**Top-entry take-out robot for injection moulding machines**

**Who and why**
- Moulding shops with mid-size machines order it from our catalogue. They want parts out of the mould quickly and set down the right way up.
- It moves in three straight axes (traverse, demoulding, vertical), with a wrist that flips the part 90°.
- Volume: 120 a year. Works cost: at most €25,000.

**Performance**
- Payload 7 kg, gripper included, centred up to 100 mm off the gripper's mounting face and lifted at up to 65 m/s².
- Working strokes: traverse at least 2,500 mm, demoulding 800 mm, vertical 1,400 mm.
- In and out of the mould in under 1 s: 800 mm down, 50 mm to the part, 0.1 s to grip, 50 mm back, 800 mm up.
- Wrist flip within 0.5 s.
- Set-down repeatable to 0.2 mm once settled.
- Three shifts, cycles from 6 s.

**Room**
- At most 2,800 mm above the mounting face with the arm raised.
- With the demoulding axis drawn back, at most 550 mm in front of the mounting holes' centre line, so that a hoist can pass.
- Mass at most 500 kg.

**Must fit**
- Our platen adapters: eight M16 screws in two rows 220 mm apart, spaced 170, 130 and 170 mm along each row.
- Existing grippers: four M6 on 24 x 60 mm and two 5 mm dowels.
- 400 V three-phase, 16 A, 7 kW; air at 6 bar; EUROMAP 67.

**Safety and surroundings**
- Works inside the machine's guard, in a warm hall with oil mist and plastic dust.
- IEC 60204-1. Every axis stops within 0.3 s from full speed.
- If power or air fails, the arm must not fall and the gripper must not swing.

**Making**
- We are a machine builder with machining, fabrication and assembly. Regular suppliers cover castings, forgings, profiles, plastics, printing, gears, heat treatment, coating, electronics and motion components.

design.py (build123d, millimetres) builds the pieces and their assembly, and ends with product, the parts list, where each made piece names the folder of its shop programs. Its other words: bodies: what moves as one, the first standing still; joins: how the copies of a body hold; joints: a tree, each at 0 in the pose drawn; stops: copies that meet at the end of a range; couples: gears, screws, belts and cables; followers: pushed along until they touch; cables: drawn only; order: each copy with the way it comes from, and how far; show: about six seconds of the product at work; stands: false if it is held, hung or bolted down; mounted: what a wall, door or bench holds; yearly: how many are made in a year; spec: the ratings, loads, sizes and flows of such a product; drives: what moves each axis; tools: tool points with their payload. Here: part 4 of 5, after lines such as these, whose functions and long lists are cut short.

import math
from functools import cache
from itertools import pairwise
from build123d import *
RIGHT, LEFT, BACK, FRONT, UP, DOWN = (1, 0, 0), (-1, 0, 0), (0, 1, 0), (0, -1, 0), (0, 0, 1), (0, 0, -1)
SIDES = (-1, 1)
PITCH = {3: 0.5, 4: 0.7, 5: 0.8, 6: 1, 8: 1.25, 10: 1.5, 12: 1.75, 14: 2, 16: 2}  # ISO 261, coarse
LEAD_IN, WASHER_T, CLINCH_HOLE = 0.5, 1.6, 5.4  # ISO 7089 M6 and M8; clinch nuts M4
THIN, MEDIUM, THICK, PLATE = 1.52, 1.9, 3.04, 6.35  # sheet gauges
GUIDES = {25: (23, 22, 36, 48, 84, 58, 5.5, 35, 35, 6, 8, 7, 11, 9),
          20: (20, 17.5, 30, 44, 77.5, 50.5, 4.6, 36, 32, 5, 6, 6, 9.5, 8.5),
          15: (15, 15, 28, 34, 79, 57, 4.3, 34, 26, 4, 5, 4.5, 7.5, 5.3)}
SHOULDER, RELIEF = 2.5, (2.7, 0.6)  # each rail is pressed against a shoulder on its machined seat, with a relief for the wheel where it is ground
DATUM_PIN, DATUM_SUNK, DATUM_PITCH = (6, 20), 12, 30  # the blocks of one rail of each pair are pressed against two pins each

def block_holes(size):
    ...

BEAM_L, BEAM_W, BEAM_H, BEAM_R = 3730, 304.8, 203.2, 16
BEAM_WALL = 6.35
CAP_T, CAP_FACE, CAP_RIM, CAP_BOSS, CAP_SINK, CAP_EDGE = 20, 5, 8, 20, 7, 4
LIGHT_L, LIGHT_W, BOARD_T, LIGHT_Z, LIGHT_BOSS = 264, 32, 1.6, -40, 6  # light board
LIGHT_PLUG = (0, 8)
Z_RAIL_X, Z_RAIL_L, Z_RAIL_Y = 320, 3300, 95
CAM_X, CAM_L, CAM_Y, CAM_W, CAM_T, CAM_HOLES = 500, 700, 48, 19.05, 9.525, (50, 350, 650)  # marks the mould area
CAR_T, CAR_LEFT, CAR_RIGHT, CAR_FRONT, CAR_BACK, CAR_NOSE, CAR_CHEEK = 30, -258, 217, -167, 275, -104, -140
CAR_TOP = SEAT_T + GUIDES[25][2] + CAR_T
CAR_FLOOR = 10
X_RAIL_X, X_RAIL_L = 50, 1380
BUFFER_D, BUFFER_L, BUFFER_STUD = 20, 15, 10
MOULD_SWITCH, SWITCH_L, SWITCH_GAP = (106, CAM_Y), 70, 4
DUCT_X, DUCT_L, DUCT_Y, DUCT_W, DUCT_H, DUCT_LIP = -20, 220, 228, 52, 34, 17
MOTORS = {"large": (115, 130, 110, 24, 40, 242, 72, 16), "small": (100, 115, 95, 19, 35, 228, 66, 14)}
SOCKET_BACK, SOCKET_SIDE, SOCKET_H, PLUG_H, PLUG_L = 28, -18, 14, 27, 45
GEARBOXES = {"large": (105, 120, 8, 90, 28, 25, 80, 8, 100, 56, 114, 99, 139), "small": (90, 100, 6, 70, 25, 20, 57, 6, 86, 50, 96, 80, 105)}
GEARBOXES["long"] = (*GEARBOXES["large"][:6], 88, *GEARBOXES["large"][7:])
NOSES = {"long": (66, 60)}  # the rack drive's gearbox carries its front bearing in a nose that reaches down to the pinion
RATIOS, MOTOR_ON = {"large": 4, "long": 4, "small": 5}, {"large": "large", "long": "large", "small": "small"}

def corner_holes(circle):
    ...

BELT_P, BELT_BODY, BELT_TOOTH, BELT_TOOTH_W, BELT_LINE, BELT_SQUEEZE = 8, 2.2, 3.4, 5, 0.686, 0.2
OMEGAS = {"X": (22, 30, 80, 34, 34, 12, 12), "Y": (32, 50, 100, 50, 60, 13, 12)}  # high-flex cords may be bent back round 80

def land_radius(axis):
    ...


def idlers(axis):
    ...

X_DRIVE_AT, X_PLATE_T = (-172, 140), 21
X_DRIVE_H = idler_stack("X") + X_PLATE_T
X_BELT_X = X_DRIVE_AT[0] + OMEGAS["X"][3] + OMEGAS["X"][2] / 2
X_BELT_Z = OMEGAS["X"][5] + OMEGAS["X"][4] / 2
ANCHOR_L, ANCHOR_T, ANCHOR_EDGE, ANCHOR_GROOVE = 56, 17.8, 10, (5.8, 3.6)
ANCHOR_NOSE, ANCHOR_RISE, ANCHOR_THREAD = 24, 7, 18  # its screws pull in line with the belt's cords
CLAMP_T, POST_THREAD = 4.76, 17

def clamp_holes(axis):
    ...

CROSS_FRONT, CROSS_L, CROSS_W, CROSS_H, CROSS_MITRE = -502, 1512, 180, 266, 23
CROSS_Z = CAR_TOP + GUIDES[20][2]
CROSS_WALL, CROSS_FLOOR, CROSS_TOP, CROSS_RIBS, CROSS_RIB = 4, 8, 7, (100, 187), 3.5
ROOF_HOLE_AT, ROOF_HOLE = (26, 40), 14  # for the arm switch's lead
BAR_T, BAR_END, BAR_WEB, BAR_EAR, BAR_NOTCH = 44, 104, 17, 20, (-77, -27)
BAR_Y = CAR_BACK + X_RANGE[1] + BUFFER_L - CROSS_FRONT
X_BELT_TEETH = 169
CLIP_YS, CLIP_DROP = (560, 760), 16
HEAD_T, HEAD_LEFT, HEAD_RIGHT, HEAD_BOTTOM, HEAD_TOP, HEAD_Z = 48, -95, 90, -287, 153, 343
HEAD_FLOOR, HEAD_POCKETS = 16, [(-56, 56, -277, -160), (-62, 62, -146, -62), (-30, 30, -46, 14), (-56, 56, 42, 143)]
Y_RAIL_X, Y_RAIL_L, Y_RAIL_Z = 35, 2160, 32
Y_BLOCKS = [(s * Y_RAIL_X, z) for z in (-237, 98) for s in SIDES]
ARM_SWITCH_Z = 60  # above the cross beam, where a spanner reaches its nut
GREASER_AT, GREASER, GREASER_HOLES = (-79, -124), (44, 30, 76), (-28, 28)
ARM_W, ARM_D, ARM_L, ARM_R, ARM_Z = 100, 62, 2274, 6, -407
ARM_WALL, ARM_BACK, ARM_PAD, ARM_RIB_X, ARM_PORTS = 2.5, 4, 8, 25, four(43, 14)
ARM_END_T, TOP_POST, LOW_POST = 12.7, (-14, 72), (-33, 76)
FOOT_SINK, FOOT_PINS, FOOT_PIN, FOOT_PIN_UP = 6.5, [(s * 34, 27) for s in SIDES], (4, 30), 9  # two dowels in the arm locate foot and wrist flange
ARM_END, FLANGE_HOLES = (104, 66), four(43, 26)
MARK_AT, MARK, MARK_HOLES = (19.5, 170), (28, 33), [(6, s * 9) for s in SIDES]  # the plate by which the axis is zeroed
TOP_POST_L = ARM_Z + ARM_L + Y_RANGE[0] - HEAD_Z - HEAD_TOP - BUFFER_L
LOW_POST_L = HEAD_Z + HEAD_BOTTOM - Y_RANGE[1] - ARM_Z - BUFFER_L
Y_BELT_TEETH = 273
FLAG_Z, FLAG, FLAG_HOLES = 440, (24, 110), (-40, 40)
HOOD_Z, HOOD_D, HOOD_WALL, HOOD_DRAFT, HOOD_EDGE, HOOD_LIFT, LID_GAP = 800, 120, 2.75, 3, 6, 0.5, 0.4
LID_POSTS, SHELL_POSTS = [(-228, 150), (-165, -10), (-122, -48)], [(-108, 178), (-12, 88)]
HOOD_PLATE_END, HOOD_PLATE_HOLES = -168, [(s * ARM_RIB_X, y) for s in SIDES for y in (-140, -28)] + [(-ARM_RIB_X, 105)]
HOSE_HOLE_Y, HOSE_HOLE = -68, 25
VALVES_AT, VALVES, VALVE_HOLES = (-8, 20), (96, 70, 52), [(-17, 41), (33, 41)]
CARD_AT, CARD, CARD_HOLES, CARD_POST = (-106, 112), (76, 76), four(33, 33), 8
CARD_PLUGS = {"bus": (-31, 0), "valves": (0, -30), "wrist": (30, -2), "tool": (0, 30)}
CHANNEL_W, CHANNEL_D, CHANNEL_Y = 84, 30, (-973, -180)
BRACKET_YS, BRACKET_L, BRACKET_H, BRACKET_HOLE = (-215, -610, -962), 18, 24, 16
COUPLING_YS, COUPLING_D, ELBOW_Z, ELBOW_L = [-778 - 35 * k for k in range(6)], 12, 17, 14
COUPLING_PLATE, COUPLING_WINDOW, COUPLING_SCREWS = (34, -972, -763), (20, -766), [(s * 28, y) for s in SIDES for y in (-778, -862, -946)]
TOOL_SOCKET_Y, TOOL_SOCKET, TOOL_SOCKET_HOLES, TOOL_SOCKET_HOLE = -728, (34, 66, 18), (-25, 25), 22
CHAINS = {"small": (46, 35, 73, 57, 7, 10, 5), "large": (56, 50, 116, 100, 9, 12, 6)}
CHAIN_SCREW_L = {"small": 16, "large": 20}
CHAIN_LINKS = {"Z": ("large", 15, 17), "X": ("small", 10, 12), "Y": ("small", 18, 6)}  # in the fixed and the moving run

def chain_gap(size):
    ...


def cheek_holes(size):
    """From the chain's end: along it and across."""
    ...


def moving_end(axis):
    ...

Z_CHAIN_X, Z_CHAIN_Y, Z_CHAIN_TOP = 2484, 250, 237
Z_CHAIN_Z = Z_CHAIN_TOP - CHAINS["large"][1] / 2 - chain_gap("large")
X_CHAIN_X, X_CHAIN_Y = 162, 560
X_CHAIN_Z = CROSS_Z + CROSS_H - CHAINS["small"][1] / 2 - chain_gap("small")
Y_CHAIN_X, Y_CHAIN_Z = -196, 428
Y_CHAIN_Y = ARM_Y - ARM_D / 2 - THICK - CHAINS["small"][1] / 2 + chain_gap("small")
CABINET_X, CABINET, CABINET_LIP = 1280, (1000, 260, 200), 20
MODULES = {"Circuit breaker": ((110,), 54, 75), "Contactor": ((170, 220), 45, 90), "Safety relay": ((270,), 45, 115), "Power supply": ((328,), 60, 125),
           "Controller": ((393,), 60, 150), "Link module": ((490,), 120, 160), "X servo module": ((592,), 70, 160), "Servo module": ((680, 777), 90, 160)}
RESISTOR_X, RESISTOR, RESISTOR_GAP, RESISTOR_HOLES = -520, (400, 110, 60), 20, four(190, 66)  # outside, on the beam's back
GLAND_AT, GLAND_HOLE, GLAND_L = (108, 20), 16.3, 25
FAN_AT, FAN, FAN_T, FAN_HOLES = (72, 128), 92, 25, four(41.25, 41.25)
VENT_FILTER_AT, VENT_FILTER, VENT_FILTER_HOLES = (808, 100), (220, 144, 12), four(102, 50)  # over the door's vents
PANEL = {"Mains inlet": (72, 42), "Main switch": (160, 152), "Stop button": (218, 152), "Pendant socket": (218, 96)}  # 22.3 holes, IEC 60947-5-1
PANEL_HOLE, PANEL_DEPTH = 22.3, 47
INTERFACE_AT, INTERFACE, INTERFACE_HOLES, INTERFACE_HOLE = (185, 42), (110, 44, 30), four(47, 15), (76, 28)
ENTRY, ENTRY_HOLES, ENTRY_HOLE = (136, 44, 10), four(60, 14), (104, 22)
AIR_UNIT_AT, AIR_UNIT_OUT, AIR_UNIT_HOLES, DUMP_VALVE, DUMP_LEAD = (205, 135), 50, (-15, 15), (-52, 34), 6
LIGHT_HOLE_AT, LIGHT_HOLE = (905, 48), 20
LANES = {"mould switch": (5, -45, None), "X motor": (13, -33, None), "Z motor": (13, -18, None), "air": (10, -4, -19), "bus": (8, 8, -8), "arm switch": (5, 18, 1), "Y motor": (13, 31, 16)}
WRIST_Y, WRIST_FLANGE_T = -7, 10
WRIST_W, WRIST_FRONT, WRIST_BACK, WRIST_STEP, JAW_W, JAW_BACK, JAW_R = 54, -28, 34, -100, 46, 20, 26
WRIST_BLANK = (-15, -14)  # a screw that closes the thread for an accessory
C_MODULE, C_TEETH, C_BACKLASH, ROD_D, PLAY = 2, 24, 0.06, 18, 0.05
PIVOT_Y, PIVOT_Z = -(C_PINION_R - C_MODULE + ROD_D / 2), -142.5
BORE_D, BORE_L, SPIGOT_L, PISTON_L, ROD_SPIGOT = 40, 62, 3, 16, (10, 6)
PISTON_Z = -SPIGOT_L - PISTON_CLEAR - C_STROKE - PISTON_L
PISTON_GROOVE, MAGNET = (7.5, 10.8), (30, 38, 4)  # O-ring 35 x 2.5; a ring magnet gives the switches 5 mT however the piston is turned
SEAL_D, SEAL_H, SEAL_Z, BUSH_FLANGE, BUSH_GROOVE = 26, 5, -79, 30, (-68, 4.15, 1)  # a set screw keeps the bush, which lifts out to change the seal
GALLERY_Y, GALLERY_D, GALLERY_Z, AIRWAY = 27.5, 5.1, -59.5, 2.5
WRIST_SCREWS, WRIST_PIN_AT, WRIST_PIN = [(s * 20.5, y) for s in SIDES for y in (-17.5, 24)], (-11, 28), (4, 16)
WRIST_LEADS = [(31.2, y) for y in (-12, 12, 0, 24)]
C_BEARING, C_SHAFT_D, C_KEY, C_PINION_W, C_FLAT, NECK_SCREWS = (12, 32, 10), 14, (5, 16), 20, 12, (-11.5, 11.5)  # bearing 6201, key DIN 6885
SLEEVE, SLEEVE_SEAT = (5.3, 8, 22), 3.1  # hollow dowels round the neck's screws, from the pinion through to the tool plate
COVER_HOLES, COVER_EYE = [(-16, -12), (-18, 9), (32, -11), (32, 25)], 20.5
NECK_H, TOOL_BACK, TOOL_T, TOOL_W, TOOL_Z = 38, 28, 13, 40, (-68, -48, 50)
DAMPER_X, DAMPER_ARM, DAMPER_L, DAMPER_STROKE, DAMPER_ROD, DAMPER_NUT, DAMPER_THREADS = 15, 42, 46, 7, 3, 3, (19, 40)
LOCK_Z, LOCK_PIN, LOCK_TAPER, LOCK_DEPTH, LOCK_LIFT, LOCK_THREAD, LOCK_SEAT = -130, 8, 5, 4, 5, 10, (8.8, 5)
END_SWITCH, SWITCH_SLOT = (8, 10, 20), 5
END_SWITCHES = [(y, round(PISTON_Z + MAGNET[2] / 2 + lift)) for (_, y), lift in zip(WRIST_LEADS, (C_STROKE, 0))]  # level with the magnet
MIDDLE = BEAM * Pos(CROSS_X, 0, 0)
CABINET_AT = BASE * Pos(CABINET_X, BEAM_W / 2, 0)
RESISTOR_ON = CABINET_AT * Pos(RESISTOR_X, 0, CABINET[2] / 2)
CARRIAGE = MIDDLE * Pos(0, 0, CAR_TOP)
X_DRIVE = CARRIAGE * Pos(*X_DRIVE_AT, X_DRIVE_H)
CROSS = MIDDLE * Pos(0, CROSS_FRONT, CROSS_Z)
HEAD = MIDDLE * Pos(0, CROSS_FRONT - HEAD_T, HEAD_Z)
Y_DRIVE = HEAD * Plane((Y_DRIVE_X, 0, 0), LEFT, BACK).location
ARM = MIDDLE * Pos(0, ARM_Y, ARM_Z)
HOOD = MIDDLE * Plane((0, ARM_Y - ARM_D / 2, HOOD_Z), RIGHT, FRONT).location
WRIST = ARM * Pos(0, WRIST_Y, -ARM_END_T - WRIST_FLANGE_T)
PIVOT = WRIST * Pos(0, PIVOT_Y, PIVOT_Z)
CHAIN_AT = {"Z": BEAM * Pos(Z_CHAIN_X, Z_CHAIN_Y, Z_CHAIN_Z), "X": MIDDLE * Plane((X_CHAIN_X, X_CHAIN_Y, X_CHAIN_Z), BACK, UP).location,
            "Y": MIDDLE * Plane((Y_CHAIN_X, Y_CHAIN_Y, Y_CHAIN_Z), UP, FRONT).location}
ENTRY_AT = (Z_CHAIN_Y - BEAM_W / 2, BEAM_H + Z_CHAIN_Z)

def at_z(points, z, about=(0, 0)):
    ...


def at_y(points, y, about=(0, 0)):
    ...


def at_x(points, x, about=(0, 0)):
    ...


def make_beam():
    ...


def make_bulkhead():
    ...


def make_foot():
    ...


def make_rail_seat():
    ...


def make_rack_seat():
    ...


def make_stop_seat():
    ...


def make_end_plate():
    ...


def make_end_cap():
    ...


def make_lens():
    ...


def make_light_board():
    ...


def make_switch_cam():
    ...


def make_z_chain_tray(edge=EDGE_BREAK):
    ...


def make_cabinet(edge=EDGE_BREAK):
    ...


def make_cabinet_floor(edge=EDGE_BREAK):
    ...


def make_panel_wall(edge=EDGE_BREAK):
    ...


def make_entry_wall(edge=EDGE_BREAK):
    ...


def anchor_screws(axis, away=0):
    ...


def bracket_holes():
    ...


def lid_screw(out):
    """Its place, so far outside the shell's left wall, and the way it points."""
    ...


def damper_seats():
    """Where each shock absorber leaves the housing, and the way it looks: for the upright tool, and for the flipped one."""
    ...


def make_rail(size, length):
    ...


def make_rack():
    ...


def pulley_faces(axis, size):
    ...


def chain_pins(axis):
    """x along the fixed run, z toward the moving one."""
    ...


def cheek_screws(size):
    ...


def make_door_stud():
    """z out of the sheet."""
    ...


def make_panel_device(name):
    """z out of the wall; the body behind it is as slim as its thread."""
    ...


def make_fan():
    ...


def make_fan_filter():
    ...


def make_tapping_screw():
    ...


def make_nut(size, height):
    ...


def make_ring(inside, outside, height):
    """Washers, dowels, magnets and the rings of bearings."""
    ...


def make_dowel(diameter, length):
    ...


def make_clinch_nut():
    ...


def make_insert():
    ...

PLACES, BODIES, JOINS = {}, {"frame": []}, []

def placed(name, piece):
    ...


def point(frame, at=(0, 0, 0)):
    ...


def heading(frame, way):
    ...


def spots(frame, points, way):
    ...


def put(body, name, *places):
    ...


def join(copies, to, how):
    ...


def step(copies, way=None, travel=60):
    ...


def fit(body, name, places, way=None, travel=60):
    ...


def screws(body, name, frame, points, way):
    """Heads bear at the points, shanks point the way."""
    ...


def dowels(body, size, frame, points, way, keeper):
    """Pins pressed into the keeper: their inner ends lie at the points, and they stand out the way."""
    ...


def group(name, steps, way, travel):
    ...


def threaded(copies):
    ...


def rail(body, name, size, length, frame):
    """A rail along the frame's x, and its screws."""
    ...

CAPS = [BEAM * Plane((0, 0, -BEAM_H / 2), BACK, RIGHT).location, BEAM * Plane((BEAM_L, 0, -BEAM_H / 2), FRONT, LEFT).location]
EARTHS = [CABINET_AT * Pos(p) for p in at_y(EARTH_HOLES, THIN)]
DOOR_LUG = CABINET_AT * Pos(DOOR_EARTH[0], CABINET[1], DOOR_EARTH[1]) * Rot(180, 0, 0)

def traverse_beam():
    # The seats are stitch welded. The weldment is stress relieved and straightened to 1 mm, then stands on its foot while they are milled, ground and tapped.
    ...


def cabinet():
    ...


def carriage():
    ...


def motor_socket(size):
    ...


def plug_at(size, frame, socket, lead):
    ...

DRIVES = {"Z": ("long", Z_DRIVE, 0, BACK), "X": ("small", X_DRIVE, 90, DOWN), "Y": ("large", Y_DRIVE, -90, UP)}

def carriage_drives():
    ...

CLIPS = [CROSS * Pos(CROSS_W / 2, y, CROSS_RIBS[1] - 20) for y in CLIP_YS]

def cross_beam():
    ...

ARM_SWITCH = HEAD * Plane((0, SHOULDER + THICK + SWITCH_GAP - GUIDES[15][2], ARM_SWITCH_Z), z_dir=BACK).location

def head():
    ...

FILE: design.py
def wrist():
    shaft, piston, side, lock = PIVOT * Plane((0, 0, 0), BACK, RIGHT).location, WRIST * Pos(0, 0, PISTON_Z), JAW_W / 2, spots(WRIST, [(0, JAW_BACK, LOCK_Z)], BACK)
    sealed = lambda plug: {**plug, "put": join(plug["put"], "Wrist housing-1", "glue")}  # anaerobic
    sleeves = spots(PIVOT, [(0, -(C_FLAT + TOOL_BACK + SLEEVE[2]) / 2, z) for z in NECK_SCREWS], BACK)
    steps = [fit("arm", "Wrist housing", WRIST), dowels("arm", WRIST_PIN, WRIST, at_z([WRIST_PIN_AT], -WRIST_PIN[1] / 2), UP, "Wrist housing-1"),
             screws("arm", "Button screw M4x6", WRIST, at_y([WRIST_BLANK], WRIST_FRONT), BACK),
             fit("arm", "Rod seal", WRIST * Pos(0, 0, SEAL_Z), UP, 90), fit("arm", "Wrist bush", WRIST * Pos(0, 0, -BORE_L), UP, 80),
             sealed(screws("arm", "Set screw M4x12", WRIST, [(SEAL_D / 2 - BUSH_GROOVE[2] + 12, 0, BUSH_GROOVE[0])], LEFT)),
             sealed(screws("arm", "Set screw M5x4", WRIST, [(0, WRIST_BACK, GALLERY_Z)], FRONT))]
    for k, (at, way) in enumerate(damper_seats(), 1):  # each is set until the lock's pin wedges
        out = Vector(at) + Vector(way) * (TOOL_BACK - (Vector(at) - Vector(0, PIVOT_Y, PIVOT_Z)).dot(Vector(way)))
        collar = spots(WRIST, [out], way)[0]
        steps += [step(put("arm", "Shock absorber", collar) + put(f"plunger {k}", "Shock absorber plunger", collar * Pos(0, 0, -DAMPER_STROKE * (k == 1))), way, DAMPER_L),
                  fit("arm", "Shock absorber nut", spots(WRIST, [at], way), way, 45)]
    steps += [fit("piston", "Wrist rack", piston, DOWN, 130),
              fit("wrist", "Wrist pinion", shaft, FRONT), *group("wrist shaft", [fit("wrist", "Wrist shaft", shaft), fit("wrist", "Wrist key", shaft, BACK, 10)], LEFT, 60)]
    for s in SIDES:
        way, seat = (s, 0, 0), spots(PIVOT, [(s * (side - C_BEARING[2]), 0, 0)], (s, 0, 0))
        steps += [step(put("arm", "Wrist bearing outer ring", *seat) + join(put("wrist", "Wrist bearing inner ring", *seat), "Wrist shaft-1", "press"), way, 20),
                  fit("arm", "Wrist cover", PIVOT * Pos(s * (side + THIN / 2), 0, 0), way, 20), screws("arm", "Button screw M3x6", PIVOT, at_x(COVER_HOLES, s * (side + THIN)), (-s, 0, 0))]
    ram = [step(join(put("piston", "Wrist piston", piston), "Wrist rack-1", "glue")),  # anaerobic: seals the spigot and locks the screw
           step(join(put("piston", "Magnet", piston), "Wrist piston-1", "glue"), DOWN, 10), fit("piston", "Piston ring", piston * Pos(0, 0, sum(PISTON_GROOVE) / 2), UP, 20)]
    return steps + [*group("piston", ram, UP, 80), screws("piston", "Screw M6x16", piston, [(0, 0, PISTON_L - 6.5)], DOWN),
                    screws("wrist", "Set screw M4x4", shaft, [(-C_SHAFT_D / 2 - 4, 0, 0)], RIGHT),
                    fit("wrist", "Centring sleeve", sleeves, FRONT, 10), fit("wrist", "Wrist neck", PIVOT, FRONT), fit("wrist", "Tool plate", PIVOT, FRONT),
                    screws("wrist", "Screw M5x35", PIVOT, [(0, 6 - TOOL_BACK - TOOL_T, z) for z in NECK_SCREWS], BACK),
                    step(put("arm", "Locking pin", *lock) + put("lock", "Locking plunger", *lock), BACK, 20),
                    fit("arm", "End switch", [WRIST * Pos(p) for p in at_x(END_SWITCHES, WRIST_W / 2)], RIGHT, 20),
                    screws("arm", "Button screw M3x12", WRIST, at_x(END_SWITCHES, WRIST_W / 2 + END_SWITCH[0]), LEFT),
                    fit("arm", "Flange ring", WRIST * Pos(0, 0, -0.575), UP, 10), fit("arm", "Gallery ring", WRIST * Pos(0, GALLERY_Y, -0.575), UP, 10),
                    fit("arm", "Wrist flange", WRIST, UP, 20), screws("arm", "Screw M5x16", WRIST, at_z(WRIST_SCREWS, WRIST_FLANGE_T - 5.5), DOWN),
                    fit("arm", "Air fitting", [WRIST * Pos(0, y, WRIST_FLANGE_T) for y in (0, GALLERY_Y)], UP, 10)]


def arm():
    cap, flag, mark = ARM * Pos(0, 0, ARM_L), ARM * Pos(0, ARM_D / 2 + SHOULDER, FLAG_Z), ARM * Pos(-ARM_W / 2, *MARK_AT)
    top, post = cap * Pos(*TOP_POST, -TOP_POST_L), ARM * Pos(*LOW_POST, 0)
    bench = [fit("arm", "Arm", ARM), dowels("arm", FOOT_PIN, ARM, at_z(FOOT_PINS, FOOT_PIN_UP), DOWN, "Arm-1")]
    for s in SIDES:
        bench += rail("arm", "Y rail", 15, Y_RAIL_L, ARM * Plane((s * Y_RAIL_X, ARM_D / 2, Y_RAIL_Z), UP, BACK).location)
    bench += [fit("arm", "Switch flag", flag, BACK), screws("arm", "Button screw M3x8", flag, [(0, THICK, z) for z in FLAG_HOLES], FRONT),
              fit("arm", "Zero mark", mark, LEFT), screws("arm", "Button screw M3x6", mark, at_x(MARK_HOLES, -THIN), RIGHT),
              fit("arm", "Arm cap", cap, UP), screws("arm", "Screw M6x30", cap, at_z(ARM_PORTS, ARM_END_T), DOWN),
              fit("arm", "Top post", top, DOWN), screws("arm", "Screw M6x25", cap, at_z([TOP_POST], ARM_END_T), DOWN),
              fit("arm", "Buffer", top * Rot(180, 0, 0), DOWN, 20)]
    foot = [fit("arm", "Arm foot", ARM), fit("arm", "Low post", post, UP), screws("arm", "Screw M6x25", post, [(0, 0, -ARM_END_T)], UP),
            fit("arm", "Buffer", post * Pos(0, 0, LOW_POST_L), UP, 20)]
    return [*group("arm", bench, UP, 1000), *group("arm foot", foot, DOWN, 60), screws("arm", "Screw M6x25", ARM, at_z(ARM_PORTS, FOOT_SINK - ARM_END_T), UP),
            *group("wrist", wrist(), DOWN, 60), screws("arm", "Screw M6x20", ARM, at_z(FLANGE_HOLES, -ARM_END_T - WRIST_FLANGE_T), UP)]


def belt(axis, body, fixed, run, teeth, wrap, pulls):
    """The run's frame stands at its held end; pulls: screw and how far from the anchor its head bears, for that end and the tensioned one."""
    anchors = [run, run * Pos(0, teeth * BELT_P, 0) * Rot(180, 0, 0)]
    outward = heading(run, RIGHT)
    steps = [fit(body, f"{axis} belt anchor", anchors, outward, 8), fit(body, "Nut M6", spots(anchors[1], anchor_screws(axis), FRONT), outward, 15),  # locks the tension
             *[screws(body, screw, at, anchor_screws(axis, away), BACK) for at, (screw, away) in zip(anchors, pulls)]]
    steps += [threaded(put(fixed, f"{axis} belt wrap", wrap)), threaded(put(body, f"{axis} belt", run)), fit(body, f"{axis} belt clamp", anchors, outward, 10)]
    JOINS.extend([f"{axis} belt-1", f"{axis} belt clamp-{k}", "clamp"] for k in (1, 2))
    return steps + [screws(body, "Screw M5x20", at, at_x(clamp_holes(axis), BELT_BODY + CLAMP_T), LEFT) for at in anchors]


def belts():
    """Set to 1,900 N on X and 2,550 N on Y, so that neither side goes slack at the peak force."""
    ear = BAR_Y + BAR_T - BAR_EAR
    x_run = MIDDLE * Plane((X_BELT_X + BELT_BODY, CROSS_FRONT + ear - ANCHOR_NOSE, CAR_TOP + X_BELT_Z), LEFT, UP).location
    y_run = ARM * Plane((ARM_W / 2 + ANCHOR_T, 0, ANCHOR_NOSE), RIGHT, FRONT).location
    return [*belt("X", "cross beam", "carriage", x_run, X_BELT_TEETH, X_DRIVE * Pos(0, 0, X_BELT_Z - X_DRIVE_H),
                  [("Screw M6x35", BAR_EAR), ("Screw M6x80", ear - 2 * ANCHOR_NOSE - X_BELT_TEETH * BELT_P + HEAD_T)]),
            *belt("Y", "arm", "cross beam", y_run, Y_BELT_TEETH, Y_DRIVE * Pos(0, 0, sum(pulley_faces("Y", "large")) / 2),
                  [("Screw M6x25", ARM_END_T), ("Screw M6x70", ARM_L - 2 * ANCHOR_NOSE - Y_BELT_TEETH * BELT_P + ARM_END_T)])]


def chain(axis, own, *ends):
    """Ends, fixed then moving: body, the side on which its sheet lies, and the sheet's thickness."""
    size = CHAIN_LINKS[axis][0]
    pitch, height, width, _, _, cheek, screw = CHAINS[size]
    steps = []
    for (body, side, sheet), (x, z) in zip(ends, ((0, 0), (moving_end(axis), chain_gap(size)))):
        at = CHAIN_AT[axis] * Pos(x, 0, z)
        steps += [fit(body, f"{size.capitalize()} chain bracket", [at * Pos(pitch / 2, s * (width + cheek) / 2, 0) for s in SIDES], heading(at, (0, 0, -side)), 10),
                  screws(body, f"Button screw M{screw}x{CHAIN_SCREW_L[size]}", at, at_z(cheek_holes(size), side * (height / 2 + sheet)), (0, 0, -side))]
    return steps + [threaded(put(own, f"{axis} chain", CHAIN_AT[axis]))]


CARD_ON = HOOD * Pos(*CARD_AT, THICK + CARD_POST)
VALVES_ON = HOOD * Pos(*VALVES_AT, THICK)
ELBOWS = [HOOD * Pos(0, y, CHANNEL_D) * Rot(0, 0, 90 + 45 * (-1) ** k) for k, y in enumerate(COUPLING_YS)]


def hood_plate():
    posts = LID_POSTS + SHELL_POSTS
    bench = [fit("arm", "Hood plate", HOOD), fit("arm", "Hood post", spots(HOOD, at_z(posts, THICK), UP), FRONT), screws("arm", "Countersunk screw M4x12", HOOD, at_z(posts, 0), UP),
             fit("arm", "Standoff", spots(CARD_ON, at_z(CARD_HOLES, -CARD_POST), UP), FRONT, 10), fit("arm", "IO card", CARD_ON, FRONT, 130),
             screws("arm", "Button screw M3x6", CARD_ON, at_z(CARD_HOLES, BOARD_T), DOWN)]
    return [*group("hood plate", bench, FRONT, 60), screws("arm", "Button screw M4x10", HOOD, at_z(HOOD_PLATE_HOLES, THICK), DOWN),
            fit("arm", "Arm grommet", HOOD * Pos(0, HOSE_HOLE_Y, THICK), FRONT, 20), fit("arm", "Valve terminal", VALVES_ON, FRONT, 130), screws("arm", "Screw M4x16", VALVES_ON, at_z(VALVE_HOLES, 5), DOWN)]


def covers():
    socket, (head_at, way) = HOOD * Pos(0, TOOL_SOCKET_Y, CHANNEL_D), lid_screw(LID_GAP + HOOD_WALL)
    plate = HOOD * Pos(0, 0, CHANNEL_D)
    channel = [fit("arm", "Hose channel", HOOD), fit("arm", "Coupling plate", plate, FRONT), screws("arm", "Button screw M3x8", plate, at_z(COUPLING_SCREWS, MEDIUM), DOWN),
               fit("arm", "Nut M3", spots(plate, at_z(COUPLING_SCREWS, -MEDIUM), DOWN), BACK, 10),
               fit("arm", "Air coupling", [plate * Pos(0, y, MEDIUM) for y in COUPLING_YS], FRONT, 20), fit("arm", "Coupling elbow", ELBOWS, BACK, 40),
               fit("arm", "Tool socket", socket, FRONT, 30), screws("arm", "Button screw M3x10", socket, [(0, y, 4) for y in TOOL_SOCKET_HOLES], DOWN),
               fit("arm", "Nut M3", spots(socket, [(0, y, -MEDIUM) for y in TOOL_SOCKET_HOLES], DOWN), BACK, 10)]
    out = [-v for v in way]
    shell = [fit("arm", "Hood shell", HOOD), step(join(put("arm", "Insert", *spots(HOOD, lid_screw(0)[0], out)), "Hood shell-1", "press"), heading(HOOD, out), 10)]
    brackets, inside = [], CHANNEL_W / 2 - MEDIUM - THICK
    for k, y in enumerate(BRACKET_YS, 1):
        nut = lambda s: step(join(put("arm", "Clinch nut", *spots(HOOD, [(s * inside, y, BRACKET_HOLE)], (-s, 0, 0))), f"Channel bracket-{k}", "press"), (-s, 0, 0), 10)
        brackets += group(f"bracket {k}", [fit("arm", "Channel bracket", HOOD * Pos(0, y, 0)), *map(nut, SIDES)], FRONT, 60)
    return [*brackets, screws("arm", "Button screw M4x10", HOOD, at_z(bracket_holes(), THICK), DOWN),
            *group("channel", channel, FRONT, 60),
            *[screws("arm", "Button screw M4x8", HOOD, [(s * CHANNEL_W / 2, y, BRACKET_HOLE) for y in BRACKET_YS], (-s, 0, 0)) for s in SIDES],
            *group("hood shell", shell, FRONT, 150), screws("arm", "Button screw M4x10", HOOD, at_z(SHELL_POSTS, HOOD_D), DOWN),
            fit("arm", "Hood lid", HOOD, FRONT, 120), screws("arm", "Button screw M4x12", HOOD, at_z(LID_POSTS, HOOD_D + HOOD_WALL), DOWN),
            screws("arm", "Button screw M3x8", HOOD, head_at, way)]


# Screws on the moving links and in plastics go in with medium threadlocker; those that bear on ABS get 0.1 N m for each mm of their size.
ORDER = [*traverse_beam(), *cabinet(), *carriage(), *carriage_drives(), *cross_beam(), *head(), *arm(), *belts(), *hood_plate(),
         *chain("Z", "frame", ("frame", -1, MEDIUM), ("carriage", 1, PLATE)), *chain("X", "carriage", ("carriage", -1, THICK), ("cross beam", 1, THICK)),
         *chain("Y", "arm", ("cross beam", -1, THICK), ("arm", -1, THICK)), *covers()]


# Cables and hoses

def cable(diameter, finish, *legs):
    """Legs: a body, a frame and corners in it. Corners are rounded to a fourth number, or to three diameters."""
    corners = [(body, Vector(point(frame, p[:3])), p[3] if len(p) > 3 else 3.2 * diameter) for body, frame, points in legs for p in points]
    through = []
    for k, (body, at, radius) in enumerate(corners):
        ways = [(b[1] - a[1]).normalized() for a, b in zip(corners[max(k - 1, 0):k + 1], corners[max(k, 1):k + 2])]
        reach = radius * math.tan(math.radians(ways[0].get_angle(ways[-1])) / 2) if (ways[0] - ways[-1]).length > 1e-3 else 0
        for p, way in ((at - ways[0] * reach, ways[0]), (at + ways[-1] * reach, ways[-1])):
            if not through or (p - Vector(through[-1][1])).length > 1:
                through.append([body, [round(v, 2) for v in p], [round(v, 3) for v in way]])
    return {"d": diameter, "finish": finish, "through": through}


def in_chain(axis, lane, fixed, moving):
    size, first, _ = CHAIN_LINKS[axis]
    gap = chain_gap(size)
    apex = (first - 0.5) * CHAINS[size][0] + gap / 2
    return [(fixed, CHAIN_AT[axis], [(0, lane, 0), (apex, lane, 0, gap / 2)]), (moving, CHAIN_AT[axis], [(apex, lane, gap, gap / 2), (moving_end(axis), lane, gap)])]


def terminal(name, z, k=0, across=0):
    xs, _, depth = MODULES[name]
    return xs[k] + across, THIN + PLATE + depth, CABINET[2] / 2 + z


def behind(name, across=0):
    return PANEL_DEPTH, PANEL[name][0], PANEL[name][1] + across


def wire(diameter, finish, start, end, y):
    """From terminal to terminal, in front of the modules."""
    return cable(diameter, finish, ("frame", CABINET_AT, [start, (start[0], y, start[2]), (end[0], y, end[2]), end]))


def panel_wire(diameter, finish, start, end):
    return cable(diameter, finish, ("frame", CABINET_AT, [start, (end[0], start[1], start[2]), (end[0], start[1] - 20, end[2]) if abs(start[2] - end[2]) > 30 else (end[0], end[1] + 20, end[2]), end]))


def from_cabinet(name, start, y):
    """From a terminal through the entry plate and the Z chain."""
    lane = LANES[name][1]
    entry = ENTRY_AT[0] + lane, ENTRY_AT[1]
    return [("frame", CABINET_AT, [start, (start[0], y, start[2]), (850 + lane, y, start[2]), (965, *entry), (CABINET[0] + 20, *entry)]), *in_chain("Z", lane, "frame", "carriage")]


def over_carriage(name):
    """From the Z chain through the X chain."""
    _, lane, across = LANES[name]
    x, high = X_CHAIN_X + across, Z_CHAIN_Z + chain_gap("large")
    return [("carriage", MIDDLE, [(x, Z_CHAIN_Y + lane, high), (x, 360, high), (x, 500, X_CHAIN_Z)]), *in_chain("X", -across, "carriage", "cross beam")]


def into_cross_beam(name, x, *rest):
    across, end = LANES[name][2], X_CHAIN_Y + moving_end("X") - CROSS_FRONT
    return "cross beam", CROSS, [(X_CHAIN_X + across, end - 25 - across / 2, CROSS_H - CHAINS["small"][1] / 2), (x, end - 125 - 1.5 * across, 214), *rest]


def up_to_hood(name, x, y, lane):
    """Along the cross beam's top chamber, out of its window and through the Y chain."""
    return [into_cross_beam(name, x, (x, 300, 214), (x, y, 233), (Y_CHAIN_X - lane, Y_CHAIN_Y - CROSS_FRONT, 233)), *in_chain("Y", -lane * heading(CHAIN_AT["Y"], BACK)[0], "cross beam", "arm")]


def to_plug(axis, body, frame, points):
    plug = plug_at(*DRIVES[axis])
    return [(body, frame, points), (body, plug, [(PLUG_L + (0 if axis == "Z" else 30), 0, PLUG_H / 2), (PLUG_L, 0, PLUG_H / 2)][axis == "Z":])]


def through_duct(name, y, out):
    """Down from the Z chain, along the duct, and round the X idler to where the cable rises."""
    lane, high, low = Z_CHAIN_Y + LANES[name][1], Z_CHAIN_Z + chain_gap("large"), CAR_TOP - CAR_T - DUCT_H / 2
    return [(290, lane, high), (290, y, low), (DUCT_X - 15, y, low), (*out, low), (*out, 190)]


def card_plug(name, across=0):
    x, y = CARD_PLUGS[name]
    return CARD_AT[0] + x + across, CARD_AT[1] + y, THICK + CARD_POST + BOARD_T + 8


def down_the_arm(x, row, high, lead):
    """From the hood through its grommet and the arm to a point on the wrist's flange."""
    inside = [(x, HOSE_HOLE_Y + row, high), (x, HOSE_HOLE_Y + row, -25 - row), (x, -1000, -25 - row)]
    return [("arm", HOOD, inside), ("arm", WRIST, [(*lead, 80)])]


def valve_port(x, z):
    return x, VALVES_AT[1] - VALVES[1] / 2, z


def cables():
    power, signal, servo, hose = "black rubber", "grey plastic", "#1c1c1c rubber", "black plastic"
    chain_z, tool_lanes = THICK + CHAINS["small"][1] / 2, [(-1) ** (k + 1) * (16 + 8 * (k // 2)) for k in range(6)]
    brake, guard, dump = terminal("Link module", -50, across=25), terminal("Safety relay", -44, across=12), terminal("Safety relay", -36, across=12)
    air_lane, valve_x = ENTRY_AT[0] + LANES["air"][1], CABINET[0] + AIR_UNIT_OUT - 16
    cabinet_wires = [
        cable(8, power, ("frame", CABINET_AT, [behind("Mains inlet"), (76, *PANEL["Mains inlet"]), (76, *PANEL["Main switch"]), behind("Main switch")])),
        panel_wire(6, power, behind("Main switch", -6), terminal("Circuit breaker", 45)),
        cable(4, "#7bb537 plastic", ("frame", CABINET_AT, [behind("Mains inlet", -6), (76, PANEL["Mains inlet"][0], PANEL["Mains inlet"][1] - 6)]),
              ("frame", EARTHS[0], [(0, 40, -42), (0, 2.7, -42), (0, 2.7, -20)])),
        cable(4, "#7bb537 plastic", ("frame", EARTHS[1], [(0, 2.7, -20), (0, 2.7, -52), (4, 60, -52), (4, 130, -25)]), ("frame", DOOR_LUG, [(0, 70, 45), (0, 2.7, 45), (0, 2.7, 20)])),
        wire(6, power, terminal("Circuit breaker", -45), terminal("Contactor", -45), 125), wire(6, power, terminal("Contactor", 45), terminal("Contactor", 45, 1), 125),
        wire(6, power, terminal("Contactor", -45, 1), terminal("Link module", -45, across=-25), 200), wire(4, power, terminal("Circuit breaker", -34), terminal("Power supply", -34), 150),
        wire(6, power, terminal("Link module", 45), terminal("X servo module", 45, across=-15), 192), wire(6, power, terminal("X servo module", 45, across=15), terminal("Servo module", 45, across=-20), 192),
        wire(6, power, terminal("Servo module", 45, across=20), terminal("Servo module", 45, 1, -20), 192),
        cable(9, power, ("frame", CABINET_AT, [brake, (brake[0], 215, brake[2]), (brake[0] - 60, 215, 12), (150, 190, 12), (70, *GLAND_AT), (-70, *GLAND_AT)]),
              ("frame", RESISTOR_ON, [(RESISTOR[0] / 2 + x, RESISTOR_GAP + 20, 0) for x in (70, 0)])),
        cable(4, signal, ("frame", CABINET_AT, [(8, *GLAND_AT), (70, *GLAND_AT), (guard[0] - 60, 140, GLAND_AT[1]), (guard[0], 140, guard[2]), guard])),
        cable(DUMP_LEAD, signal, ("frame", CABINET_AT, [dump, (dump[0], 205, dump[2]), (850, 205, dump[2]), (965, air_lane, ENTRY_AT[1]), (valve_x, air_lane, ENTRY_AT[1]),
                                                        (valve_x, air_lane, AIR_UNIT_AT[1] + DUMP_VALVE[1]), (valve_x, AIR_UNIT_AT[0] + DUMP_VALVE[0], AIR_UNIT_AT[1] + DUMP_VALVE[1])])),
        wire(4, signal, terminal("Power supply", 45, across=15), terminal("Controller", 45, across=-15), 175), wire(4, signal, terminal("Power supply", 45, across=-10), terminal("Safety relay", 45), 150),
        wire(3, signal, terminal("Safety relay", 22), terminal("Contactor", 22), 145), wire(3, signal, terminal("Safety relay", 28), terminal("Contactor", 28, 1), 138),
        wire(4, signal, terminal("Safety relay", -22), terminal("Link module", -22, across=-25), 186), wire(4, signal, terminal("Controller", 22, across=20), terminal("Link module", 22, across=-25), 186),
        panel_wire(5, signal, behind("Stop button"), terminal("Safety relay", 52)), panel_wire(7, signal, behind("Pendant socket"), terminal("Controller", -22, across=-18)),
        panel_wire(4, signal, behind("Pendant socket", -7), terminal("Safety relay", -30)), panel_wire(5, signal, (14, INTERFACE_AT[0], INTERFACE_AT[1] - 8), terminal("Safety relay", -52)),
        panel_wire(9, signal, (14, *INTERFACE_AT), terminal("Controller", -52, across=-15)[:1] + (THIN + PLATE + 150, INTERFACE_AT[1] + 6)),
        cable(5, signal, ("frame", CABINET_AT, [(THIN + FAN_T, FAN_AT[0] + 42, FAN_AT[1]), (60, FAN_AT[0] + 42, FAN_AT[1]), (100, 170, FAN_AT[1] + 6), (terminal("Power supply", 34)[0], 170, FAN_AT[1] + 6), terminal("Power supply", 34)]))]
    lights = []
    for s, cap in zip(SIDES, CAPS):
        start, (x, z) = terminal("Controller", -30 + 4 * s, across=20), LIGHT_HOLE_AT
        lights.append(cable(5, signal, ("frame", CABINET_AT, [start, (start[0], 240, start[2]), (x + 3 * s, 240, z), (x + 3 * s, -60, z), (x + 3 * s, -BEAM_W / 2, BEAM_H / 2 + LIGHT_Z + LIGHT_PLUG[1])]),
                            ("frame", cap, [(LIGHT_PLUG[0], LIGHT_Z + LIGHT_PLUG[1], z) for z in (200, CAP_FACE + LIGHT_BOSS + BOARD_T + 6)])))
    high, air_out, clips = Z_CHAIN_Z + chain_gap("large"), CABINET[0] + AIR_UNIT_OUT, [point(clip, (9, 0, -CLIP_DROP)) for clip in CLIPS[::-1]]
    plug_z = point(CARRIAGE.inverse() * plug_at(*DRIVES["Z"]), (0, 0, PLUG_H / 2))
    moving = [
        cable(5, signal, *from_cabinet("mould switch", terminal("Controller", 30), 228),
              ("carriage", MIDDLE, [(MOULD_SWITCH[0], Z_CHAIN_Y + LANES["mould switch"][1], high), (*MOULD_SWITCH, high), (*MOULD_SWITCH, CAM_T + SWITCH_GAP + SWITCH_L)])),
        cable(13, servo, *from_cabinet("X motor", terminal("X servo module", -36), 215),
              *to_plug("X", "carriage", MIDDLE, through_duct("X motor", 217, (X_DRIVE_AT[0] - SOCKET_SIDE, 266)))),
        cable(13, servo, *from_cabinet("Z motor", terminal("Servo module", -20), 215),
              *to_plug("Z", "carriage", MIDDLE, through_duct("Z motor", 236, (-140, 286)) + [(plug_z[0], 286, plug_z[2] + CAR_TOP)])),
        cable(10, hose, ("frame", CABINET_AT, [(air_out, *AIR_UNIT_AT), (air_out + 35, *AIR_UNIT_AT), (air_out + 65, air_lane, AIR_UNIT_AT[1]), (air_out + 140, air_lane, ENTRY_AT[1])]),
              *in_chain("Z", LANES["air"][1], "frame", "carriage"), *over_carriage("air"), *up_to_hood("air", 0, 78, 14),
              ("arm", HOOD, [(Y_CHAIN_X - 14, VALVES_AT[1], chain_z), (VALVES_AT[0] - VALVES[0] / 2, VALVES_AT[1], chain_z)])),
        cable(8, power, *from_cabinet("bus", terminal("Controller", 40, across=15), 238), *over_carriage("bus"), *up_to_hood("bus", 14, 60, -20),
              ("arm", HOOD, [(Y_CHAIN_X + 20, card_plug("bus")[1], chain_z), (card_plug("bus")[0] - 8, card_plug("bus")[1], chain_z)])),
        cable(5, signal, *from_cabinet("arm switch", terminal("Controller", 52), 228), *over_carriage("arm switch"),
              into_cross_beam("arm switch", ROOF_HOLE_AT[0], (ROOF_HOLE_AT[0], 300, 206), (*ROOF_HOLE_AT, 206), (*ROOF_HOLE_AT, HEAD_Z + ARM_SWITCH_Z - CROSS_Z)),
              ("cross beam", ARM_SWITCH, [(0, 0, SWITCH_L + 14), (0, 0, SWITCH_L)])),
        cable(13, servo, *from_cabinet("Y motor", terminal("Servo module", 22, 1), 215), *over_carriage("Y motor"),
              ("cross beam", MIDDLE, [(X_CHAIN_X + LANES["Y motor"][2], 400, X_CHAIN_Z + chain_gap("small"))]),
              *to_plug("Y", "cross beam", Location(), [(x, y + 30 * s, z) for (x, y, z), s in zip(clips, (1, -1))]))]
    on_arm = [cable(6, hose, ("arm", HOOD, [valve_port(x, CHANNEL_D - ELBOW_Z), (x, y + abs(x), CHANNEL_D - ELBOW_Z)]), ("arm", elbow, [(ELBOW_L, 0, -ELBOW_Z)]))
              for x, y, elbow in zip(tool_lanes, COUPLING_YS, ELBOWS)]
    on_arm += [cable(4, hose, ("arm", HOOD, [valve_port(x, 25)]), *down_the_arm(x, 2.5, 25, (0, y)), ("arm", WRIST, [(0, y, WRIST_FLANGE_T + 2)])) for x, y in ((-4.5, 0), (0, GALLERY_Y))]
    on_arm.append(cable(4, hose, ("arm", HOOD, [valve_port(4.5, 25)]), *down_the_arm(4.5, 2.5, 25, WRIST_LEADS[3]),
                        ("arm", WRIST, [(*WRIST_LEADS[3], -60), (WRIST_LEADS[3][0], JAW_BACK + 25, LOCK_Z), (14, JAW_BACK + 25, LOCK_Z)])))
    switches = [[(*lead, z + END_SWITCH[2] / 2)] for lead, (_, z) in zip(WRIST_LEADS, END_SWITCHES)]
    lock_switch = [(*WRIST_LEADS[2], -80), (WRIST_LEADS[2][0], JAW_BACK + 17, LOCK_Z), (14, JAW_BACK + 17, LOCK_Z)]
    for k, (x, end) in enumerate(zip((-4.5, 4.5, 0), [*switches, lock_switch])):
        start = card_plug("wrist")
        over = [(start[0], start[1] + 5 * (k - 1), z) for z in (start[2], 66 + 5 * k)] + [(x, -25, 66 + 5 * k)]
        on_arm.append(cable(4, signal, ("arm", HOOD, over), *down_the_arm(x, -2.5, 66 + 5 * k, WRIST_LEADS[k]), ("arm", WRIST, end)))
    start, coil = card_plug("tool"), card_plug("valves")
    on_arm += [cable(7, signal, ("arm", HOOD, [start, (*start[:2], 85), (-70, -20, 85), (-50, -110, 30), (0, -170, 19), (0, TOOL_SOCKET_Y + TOOL_SOCKET_HOLE / 2, 17)])),
               cable(6, signal, ("arm", HOOD, [coil, (*coil[:2], 45), (coil[0], 45, 45), (VALVES_AT[0] - VALVES[0] / 2, 45, 30)]))]
    grease = [cable(4, "white plastic", ("cross beam", HEAD, [(GREASER_AT[0] - 7 * math.copysign(1, -x), -6, GREASER_AT[1] + s * GREASER[2] / 2),
                                                             (GREASER_AT[0] - 7 * math.copysign(1, -x), -6, z - s * (55 if x < 0 else 62)), (x, -6, z - s * (55 if x < 0 else 62)), (x, -6, z - s * GUIDES[15][4] / 2)]))
              for x, z in Y_BLOCKS for s in [math.copysign(1, z - GREASER_AT[1])]]
    return cabinet_wires + lights + moving + on_arm + grease


# Pieces

def made(material, finish, *names):
    return {name: {"folder": name.lower().replace(" ", "_"), "material": material, "finish": finish} for name in names}


def threads(male, points, way, size, depth, pitch=None):
    return [{"male": male, "d": size, "pitch": pitch or PITCH[size], "from": list(p), "to": [a + depth * b for a, b in zip(p, way)]} for p in points]


def bought(name, finish, grams, *lists, **more):
    return {"bought": name, "finish": finish, "grams": grams, **({"threads": sum(lists, [])} if lists else {}), **more}

def guide(axis, size, length, rail_grams, block_grams):
    name, (top, screw, depth) = f"profile rail and carriage {size}, {length} long", (GUIDES[size][k] for k in (2, 9, 10))
    return {f"{axis} rail": bought(name, "steel", rail_grams), f"{axis} block": bought(name, "steel", block_grams, threads(False, at_z(block_holes(size), top), DOWN, screw, depth))}


def servo(size, rating, grams):
    name, sold = size.capitalize(), f"AC servo motor {MOTORS[size][0]} mm, {rating}"
    return {f"{name} motor": bought(sold, BLACK, 0.9 * grams, threads(True, [motor_socket(size)], RIGHT, 23, 8, 1)), f"{name} rotor": bought(sold, "steel", 0.1 * grams)}


def reducer(size, grams):
    name, (length, end) = size.capitalize(), (GEARBOXES[size][k] for k in (12, 6))
    sold = f"planetary gearbox {GEARBOXES[size][0]} mm, {RATIOS[size]}:1, low backlash, taper roller output bearings" + " in a long nose" * (size in NOSES)
    return {f"{name} gearbox": bought(sold, "#2c2c2e paint", 0.77 * grams, threads(False, at_z(corner_holes(MOTORS[MOTOR_ON[size]][1]), length), DOWN, 8, 16)),
            f"{name} gearbox input": bought(sold, "steel", 0.03 * grams),
            f"{name} gearbox output": bought(sold, "steel", 0.2 * grams, threads(False, [(0, 0, -end)], UP, 8, 19))}


def belt_length(axis, teeth):
    """As cut: the straight run, and what the way round the idlers and the pulley adds, down to a whole tooth so that the tension screws keep their travel."""
    _, _, idler, distance = OMEGAS[axis][:4]
    bend, wrap = idler / 2 + BELT_BODY - BELT_LINE, land_radius(axis) + BELT_LINE
    return BELT_P * math.floor(teeth + ((math.pi - 2) * (bend + wrap) + 2 * distance) / BELT_P)


def energy_chain(size, axes):
    pitch, height, width, _, _, _, screw = CHAINS[size]
    name = f"energy chain {width} x {height}, pitch {pitch}, with end brackets and strain-relief combs"
    return {**{f"{axis} chain": bought(name, "black plastic", round(len(chain_pins(axis)) * pitch * height * width / 2800), material="PA6-GF30") for axis in axes},
            f"{size.capitalize()} chain bracket": bought(name, "black plastic", 25, threads(False, cheek_screws(size), UP, screw, height))}


WHITE, BLACK, ANODISED, BRIGHT, ORIGIN = "#ececec paint", "#141414 paint", "#141414 anodised aluminium", "aluminium", [(0, 0, 0)]
GROMMETS = {"Grommet": (LIGHT_HOLE, THIN + BEAM_WALL), "Roof grommet": (ROOF_HOLE, CROSS_TOP), "Arm grommet": (HOSE_HOLE, THICK + ARM_WALL)}
LOCK = "single-acting locking cylinder M14 x 1, released by air, hardened 8 mm taper pin, 5 mm stroke, spring 60 N, with 24 V PNP position switch"
DAMPER = "hydraulic shock absorber M10 x 1, 7 mm stroke, 6 J, with stop collar and return spring"
STANDARDS = {"Screw": "ISO4762", "Button screw": "ISO7380", "Countersunk screw": "ISO10642", "Bolt": "ISO4017", "Set screw": "ISO4026"}
PIECES = {
    **made("structural steel S355", WHITE, "Beam"), **made("mild steel S235", WHITE, "Foot", "Bulkhead", "End plate"), **made("mild steel S235", "steel", "Rail seat", "Rack seat", "Stop seat"),
    **made("mild steel S235", "blackened steel", "Z stop", "Jack lug"), **made("mild steel S235", "zinc steel", "Switch cam", "Shaft washer", "Switch flag"),
    **made("steel DC01", WHITE, "Cabinet", "Cabinet floor", "Panel wall", "Entry wall", "Cabinet door"), **made("steel DC01", BLACK, "Z chain tray", "Cable duct"), **made("mild steel S235", BLACK, "Z chain driver"),
    **made("ABS", "#101010 plastic", "End cap", "Hood lid"), **made("ABS", "#ececec plastic", "Hood shell"), **made("ABS", "#8c1220 plastic", "Tail"),
    **made("acrylic", "#c4f5d2 plastic", "Lens"), **made("FR4", "green plastic", "Light board", "IO card"),
    **made("aluminium 6063-T6", WHITE, "Cross beam", "Arm"),
    **made("aluminium 6061-T6", ANODISED, "Carriage", "Grease chamber", "X housing", "Head", "Y drive plate", "Y front plate", "X belt anchor", "X idler", "Y idler", "Drive post", "Tray post",
           "Arm foot", "Wrist flange", "Wrist housing", "Wrist neck"),
    **made("aluminium 6061-T6", BRIGHT, "Mounting plate", "Buffer bar", "Z drive plate", "X drive plate", "Arm cap", "Y belt anchor", "Top post", "Low post", "Hood post", "Wrist piston", "Tool plate"),
    **made("aluminium 5052-H32", BLACK, "X chain tray", "X chain driver", "Y chain trough", "Hose channel", "Coupling plate"), **made("aluminium 5052-H32", ANODISED, "X belt clamp"),
    **made("aluminium 5052-H32", BRIGHT, "Y belt clamp", "Hood plate", "Channel bracket", "Wrist cover", "Zero mark"),
    **made("case-hardening steel 16MnCr5", "steel", "Z pinion"), **made("steel C45", "steel", "Wrist shaft"),
    **made("steel C45", "blackened steel", "X idler pin", "Y idler pin", "Idler ring", "Y idler ring", "X idler sleeve", "Y idler sleeve"),
    **made("alloy steel 42CrMo4", "steel", "Wrist rack"), **made("alloy steel 42CrMo4", "blackened steel", "Wrist pinion"), **made("phosphor bronze", "bronze", "Wrist bush"),
    **guide("Z", 25, Z_RAIL_L, 10600, 510), **guide("X", 20, X_RAIL_L, 3050, 300), **guide("Y", 15, Y_RAIL_L, 3100, 210),
    "Rack": bought("gear rack module 2, 24 x 24 x 3016, hardened and ground, drilled", "blackened steel", 12000, material="steel C45"),
    **servo("large", "400 V 3.1 kW, 10 N m, 32 N m peak, 6000 rpm at most, absolute encoder, 24 V brake 12 N m", 8600), **reducer("large", 6000), **reducer("long", 6600),
    **servo("small", "400 V 1.3 kW, 4.2 N m, 13 N m peak, 6000 rpm at most, absolute encoder, 24 V brake 9 N m", 6000), **reducer("small", 3200),
    "Motor plug": bought("hybrid motor plug M23, angled, 630 V 30 A", BLACK, 110, threads(False, ORIGIN, UP, 23, 8, 1)),
    **{f"{axis} pulley": bought(f"timing pulley HTD 8M, {OMEGAS[axis][0]} teeth, {OMEGAS[axis][1]} mm belt, steel, keyed", "steel", grams, material="steel C45")
       for axis, grams in (("X", 490), ("Y", 1840))},
    **{f"{axis} {part}": bought(f"timing belt HTD 8M, {OMEGAS[axis][1]} wide, high-flex steel cords, one open length of {belt_length(axis, teeth)}", "black rubber", grams, material="rubber", flexible=True)
       for axis, teeth, shares in (("X", X_BELT_TEETH, (280, 40)), ("Y", Y_BELT_TEETH, (740, 100))) for part, grams in zip(("belt", "belt wrap"), shares)},
    **energy_chain("large", "Z"), **energy_chain("small", "XY"),
    "Stop pad": bought("polyurethane buffer 46 x 36 x 22, stud M8", "black rubber", 50, threads(True, ORIGIN, DOWN, 8, 12), material="rubber"),
    "Buffer": bought("rubber buffer 20 x 15, stud M6", "black rubber", 12, threads(True, ORIGIN, DOWN, 6, BUFFER_STUD), material="rubber"),
    "Proximity switch": bought("inductive switch M12 x 1, 24 V PNP, 8 mm range", "steel", 30, threads(True, ORIGIN, UP, 12, SWITCH_L, 1)),
    "Switch nut": bought("lock nut M12 x 1", "steel", 5, threads(False, ORIGIN, UP, 12, 4, 1)),
    "End switch": bought("magnetic cylinder switch 24 V PNP, 3-core cable", "black plastic", 6),
    "Locking pin": bought(LOCK, BLACK, 60, threads(True, ORIGIN, DOWN, 14, LOCK_THREAD, 1)), "Locking plunger": bought(LOCK, "steel", 25),
    "Shock absorber": bought(DAMPER, "steel", 20, threads(True, ORIGIN, DOWN, 10, DAMPER_L, 1)), "Shock absorber plunger": bought(DAMPER, "steel", 2),
    "Shock absorber nut": bought("lock nut M10 x 1, 14 across flats, 3 high", "steel", 2, threads(False, ORIGIN, UP, 10, DAMPER_NUT, 1)),
    "Centring sleeve": bought("hollow dowel 8 h7 x 5.3 x 22, hardened", "steel", 5),
    "Magnet": bought("ring magnet 38 x 30 x 4, magnetised along, bonded neodymium", "steel", 10),
    "Air fitting": bought("push-in fitting M5, 4 mm tube", "brass", 5, threads(True, ORIGIN, DOWN, 5, 4)),
    "Grease nipple": bought("cone-head nipple M6 for a grease gun", "zinc steel", 3, threads(True, ORIGIN, DOWN, 6, 5.5)),
    "Grease distributor": bought("grease manifold, 4 nipples and 4 outlets", "zinc steel", 480),
    "P-clip": bought("P-clip 13 mm, band 12 wide, rubber-lined steel, M4", "black rubber", 8),
    **{name: bought(rating, "#8a8d90 plastic", grams) for name, rating, grams in (
        ("Circuit breaker", "circuit breaker 3-pole 400 V 16 A", 380), ("Contactor", "contactor 3-pole 400 V 25 A, coil 24 V, mirror contact", 520),
        ("Safety relay", "configurable safety relay 24 V, 20 inputs, 4 timed outputs and 2 relay contacts", 300), ("Power supply", "power supply 400 V to 24 V 10 A", 900), ("Controller", "motion controller 24 V with inputs and fused outputs", 900),
        ("Link module", "DC-link module 400 V 7 kW, 20 kW for 0.5 s, 4 mF store, brake chopper 30 A, mains monitor, 24 V buffer", 4200),
        ("X servo module", "servo module 565 V DC, 5 A, 15 A peak, safe torque off, brake output", 1700),
        ("Servo module", "servo module 565 V DC, 12 A, 36 A peak, safe torque off, brake output", 2300))},
    "Braking resistor": bought("braking resistor 27 ohm 1200 W, 21 kW peak, finned, IP54, with thermal switch and 5-core lead", BRIGHT, 4200),
    "Gland": bought("cable gland M16 x 1.5, for cables of 5 to 10 mm", "#8a8d90 plastic", 8, threads(True, ORIGIN, DOWN, 16, 8, 1.5)),
    "Gland nut": bought("lock nut M16 x 1.5", "#8a8d90 plastic", 2, threads(False, ORIGIN, UP, 16, 5, 1.5)),
    "Door stud": bought("self-clinching keyhole stud for 1.5 mm sheet", "steel", 0.6),
    **{name: bought(rating, finish, grams, threads(True, ORIGIN, DOWN, 22, PANEL_DEPTH, 1)) for name, rating, finish, grams in (
        ("Mains inlet", "panel plug 3P + PE, 400 V 16 A", "steel", 70), ("Main switch", "main switch 3-pole 400 V 25 A, lockable", "#d8b21c plastic", 120),
        ("Stop button", "emergency stop button 22 mm, 40 mm head, twist release, 2 NC", "#c0281e plastic", 60), ("Pendant socket", "panel socket 17-pole for the teach pendant", "steel", 50))},
    "Panel nut": bought("panel nut M22 x 1", "black plastic", 4, threads(False, ORIGIN, UP, 22, 6, 1)),
    "Machine interface": bought("50-pin heavy-duty socket, EUROMAP 67", "#8a8d90 paint", 220, threads(False, at_x(INTERFACE_HOLES, 0), LEFT, 4, 12)),
    "Fan": bought("axial fan 92 x 92 x 25, 24 V 4 W, 2-core cable", "black plastic", 100),
    "Fan filter": bought("fan filter 98 x 98 x 12 for a 92 mm fan, clip-off cover and filter mat", "black plastic", 40),
    "Vent filter": bought("vent filter 220 x 144 x 12, clip-off cover and filter mat, four M4 inserts", "black plastic", 150, threads(False, at_y(VENT_FILTER_HOLES, 0), BACK, 4, 10)),
    "Entry plate": bought("cable entry plate with strain relief, 7 cables", "black plastic", 60, threads(False, at_x(ENTRY_HOLES, 0), RIGHT, 4, ENTRY[2])),
    "Air unit": bought("filter regulator G1/4, 10 bar, with shut-off valve, 24 V 2 W dump and soft-start valve and pressure switch", "#8a8d90 plastic", 620, threads(False, [(0, y, 0) for y in AIR_UNIT_HOLES], RIGHT, 4, 12)),
    "Earth lug": bought("earth ring terminal M6, toothed, 2.5 mm2", "brass", 2),
    **{name: bought(f"rubber grommet for a {hole} mm hole, {wall:.0f} mm wall", "black rubber", 3, material="rubber") for name, (hole, wall) in GROMMETS.items()},
    "Valve terminal": bought("valve terminal 24 V, 6 valves with exhaust throttles and 2 vacuum generators with non-return valves, blow-off and PNP vacuum switches", "#8a8d90 plastic", 540),
    "Air coupling": bought("bulkhead quick coupling M12 x 1 with elbow, 6 mm tube", "steel", 18, threads(True, ORIGIN, DOWN, 12, 8, 1)),
    "Coupling elbow": bought("bulkhead quick coupling M12 x 1 with elbow, 6 mm tube", "black plastic", 8, threads(False, ORIGIN, DOWN, 12, 7, 1)),
    "Tool socket": bought("panel socket 15-pole for the gripper, 24 V", "#8a8d90 plastic", 35),
    "Rod seal": bought("pneumatic rod seal 18 x 26 x 5, NBR lip ring", "#2a62b8 plastic", 1, material="rubber"),
    "Standoff": bought("hexagon standoff M3 x 8, male-female, 5.5 across flats, brass", "brass", 2, threads(True, ORIGIN, DOWN, 3, 6), threads(False, [(0, 0, CARD_POST)], DOWN, 3, 5.5)),
    "Wrist key": bought("parallel key DIN6885 A 5 x 5 x 16", "steel", 3),
    **{name: {"bought": standard} for name, standard in (
        ("Idler bearing outer ring", "BEARING 6202"), ("Idler bearing inner ring", "BEARING 6202"), ("Y idler bearing outer ring", "BEARING 6205"), ("Y idler bearing inner ring", "BEARING 6205"),
        ("Wrist bearing outer ring", "BEARING 6201"), ("Wrist bearing inner ring", "BEARING 6201"),
        ("Piston ring", "ORING 35x2.5"), ("Flange ring", "ORING 40x1.5"), ("Gallery ring", "ORING 5x1.5"), ("Dowel", "ISO2338 5x30"), ("Clinch nut", "CLINCH M4"), ("Insert", "INSERT M3x3"),
        ("Nut M3", "ISO4032 M3"), ("Nut M4", "ISO4032 M4"), ("Nut M6", "ISO4032 M6"), ("Washer M6", "ISO7089 M6"), ("Washer M8", "ISO7089 M8"), ("Tapping screw", "TAPPING 2.9x9.5"))},
    **{name: {"bought": name.replace("Dowel", "ISO2338")} for name in PLACES if name.startswith("Dowel ")},
    **{name: {"bought": name.replace(kind, standard)} for name in PLACES for kind, standard in STANDARDS.items() if name.startswith(f"{kind} M")}}

PIECES["Carriage"]["threads"] = threads(False, at_z([MOULD_SWITCH], 0), DOWN, 12, CAR_FLOOR, 1)
PIECES["Head"]["threads"] = threads(False, [(0, 0, ARM_SWITCH_Z)], BACK, 12, HEAD_FLOOR, 1)
PIECES["Wrist housing"]["threads"] = [*threads(False, [(0, JAW_BACK, LOCK_Z)], FRONT, 14, JAW_BACK - ROD_D / 2, 1),
                                      *(t for (at, way), deep in zip(damper_seats(), DAMPER_THREADS) for t in threads(False, [at], [-v for v in way], 10, deep, 1))]


def joint(name, kind, on, moves, frame, axis, span=None, **more):
    return {"name": name, "type": kind, "on": on, "moves": moves, "at": point(frame), "axis": list(axis), **({"range": list(span)} if span else {}), **more}


def gearing(axis, body):
    """The hinges of a drive's output shaft and rotor, and the gearbox between them."""
    size, frame = DRIVES[axis][:2]
    hinges = [joint(f"{axis} {part}", "hinge", body, f"{axis} {part}", frame, heading(frame, UP)) for part in ("output", "rotor")]
    return hinges, {"follows": f"{axis} rotor", "drive": f"{axis} output", "ratio": RATIOS[size], "unit": True,
                    "between": [f"{size.capitalize()} gearbox {part}-1" for part in ("input", "output")]}


def omega(axis, body):
    """The idlers' hinges and the belt's couples."""
    frame = DRIVES[axis][1]
    hinges = [joint(f"{axis} idler {k}", "hinge", body, f"{axis} idler {k}", frame * Pos(*at, -45), heading(frame, UP)) for k, at in enumerate(idlers(axis), 1)]
    couples = [{"follows": f"{axis} idler {k}", "drive": axis, "between": [f"{axis} idler-{k}", f"{axis} belt-1"], "friction": True} for k in (1, 2)]
    return hinges, couples + [{"follows": f"{axis} output", "drive": f"{axis} idler 1", "between": [f"{axis} pulley-1", f"{axis} idler-1"], "belt": f"{axis} belt wrap-1", "crossed": True}]


GEARINGS = [gearing("Z", "carriage"), gearing("X", "carriage"), gearing("Y", "cross beam")]
OMEGA_DRIVES = [omega("X", "carriage"), omega("Y", "cross beam")]

if __name__ == "__main__":
    assembly = Compound(children=[
        *placed("Beam", make_beam()),  # Beam
        *placed("Foot", make_foot()),  # Foot
        *placed("Bulkhead", make_bulkhead()),  # Bulkhead
        *placed("Rail seat", make_rail_seat()),  # Rail seat
        *placed("Rack seat", make_rack_seat()),  # Rack seat
        *placed("Stop seat", make_stop_seat()),  # Stop seat
        *placed("End plate", make_end_plate()),  # End plate
        *placed("Z rail", make_rail(25, Z_RAIL_L)),  # Z rail
        *placed("Rack", make_rack()),  # Rack
        *placed("Dowel", make_ring(0, 5, 30)),  # Dowel
        *placed("Dowel 6x20", make_dowel(*DATUM_PIN)),  # Dowel 6x20
        *placed("Dowel 4x30", make_dowel(*FOOT_PIN)),  # Dowel 4x30
        *placed("Dowel 4x16", make_dowel(*WRIST_PIN)),  # Dowel 4x16
        *placed("Switch cam", make_switch_cam()),  # Switch cam
        *placed("End cap", make_end_cap()),  # End cap
        *placed("Lens", make_lens()),  # Lens
        *placed("Light board", make_light_board()),  # Light board
        *placed("Tapping screw", make_tapping_screw()),  # Tapping screw
        *placed("Washer M6", make_ring(6.4, 12, WASHER_T)),  # Washer M6
        *placed("Z chain tray", make_z_chain_tray()),  # Z chain tray
        *placed("Cabinet", make_cabinet()),  # Cabinet
        *placed("Clinch nut", make_clinch_nut()),  # Clinch nut
        *placed("Insert", make_insert()),  # Insert
        *placed("Door stud", make_door_stud()),  # Door stud
        *placed("Cabinet floor", make_cabinet_floor()),  # Cabinet floor
        *placed("Panel wall", make_panel_wall()),  # Panel wall
        *placed("Entry wall", make_entry_wall()),  # Entry wall
        *placed("Fan", make_fan()),  # Fan
        *placed("Fan filter", make_fan_filter()),  # Fan filter
        *placed("Nut M4", make_nut(4, 3.2)),  # Nut M4
        *placed("Mains inlet", make_panel_device("Mains inlet")),  # Mains inlet
        *placed("Main switch", make_panel_device("Main switch")),  # Main switch
        *placed("Stop button", make_panel_device("Stop button")),  # Stop button
        *placed("Pendant socket", make_panel_device("Pendant socket")),  # Pendant socket
        *placed("Panel nut", make_nut(22, 6)),  # Panel nut
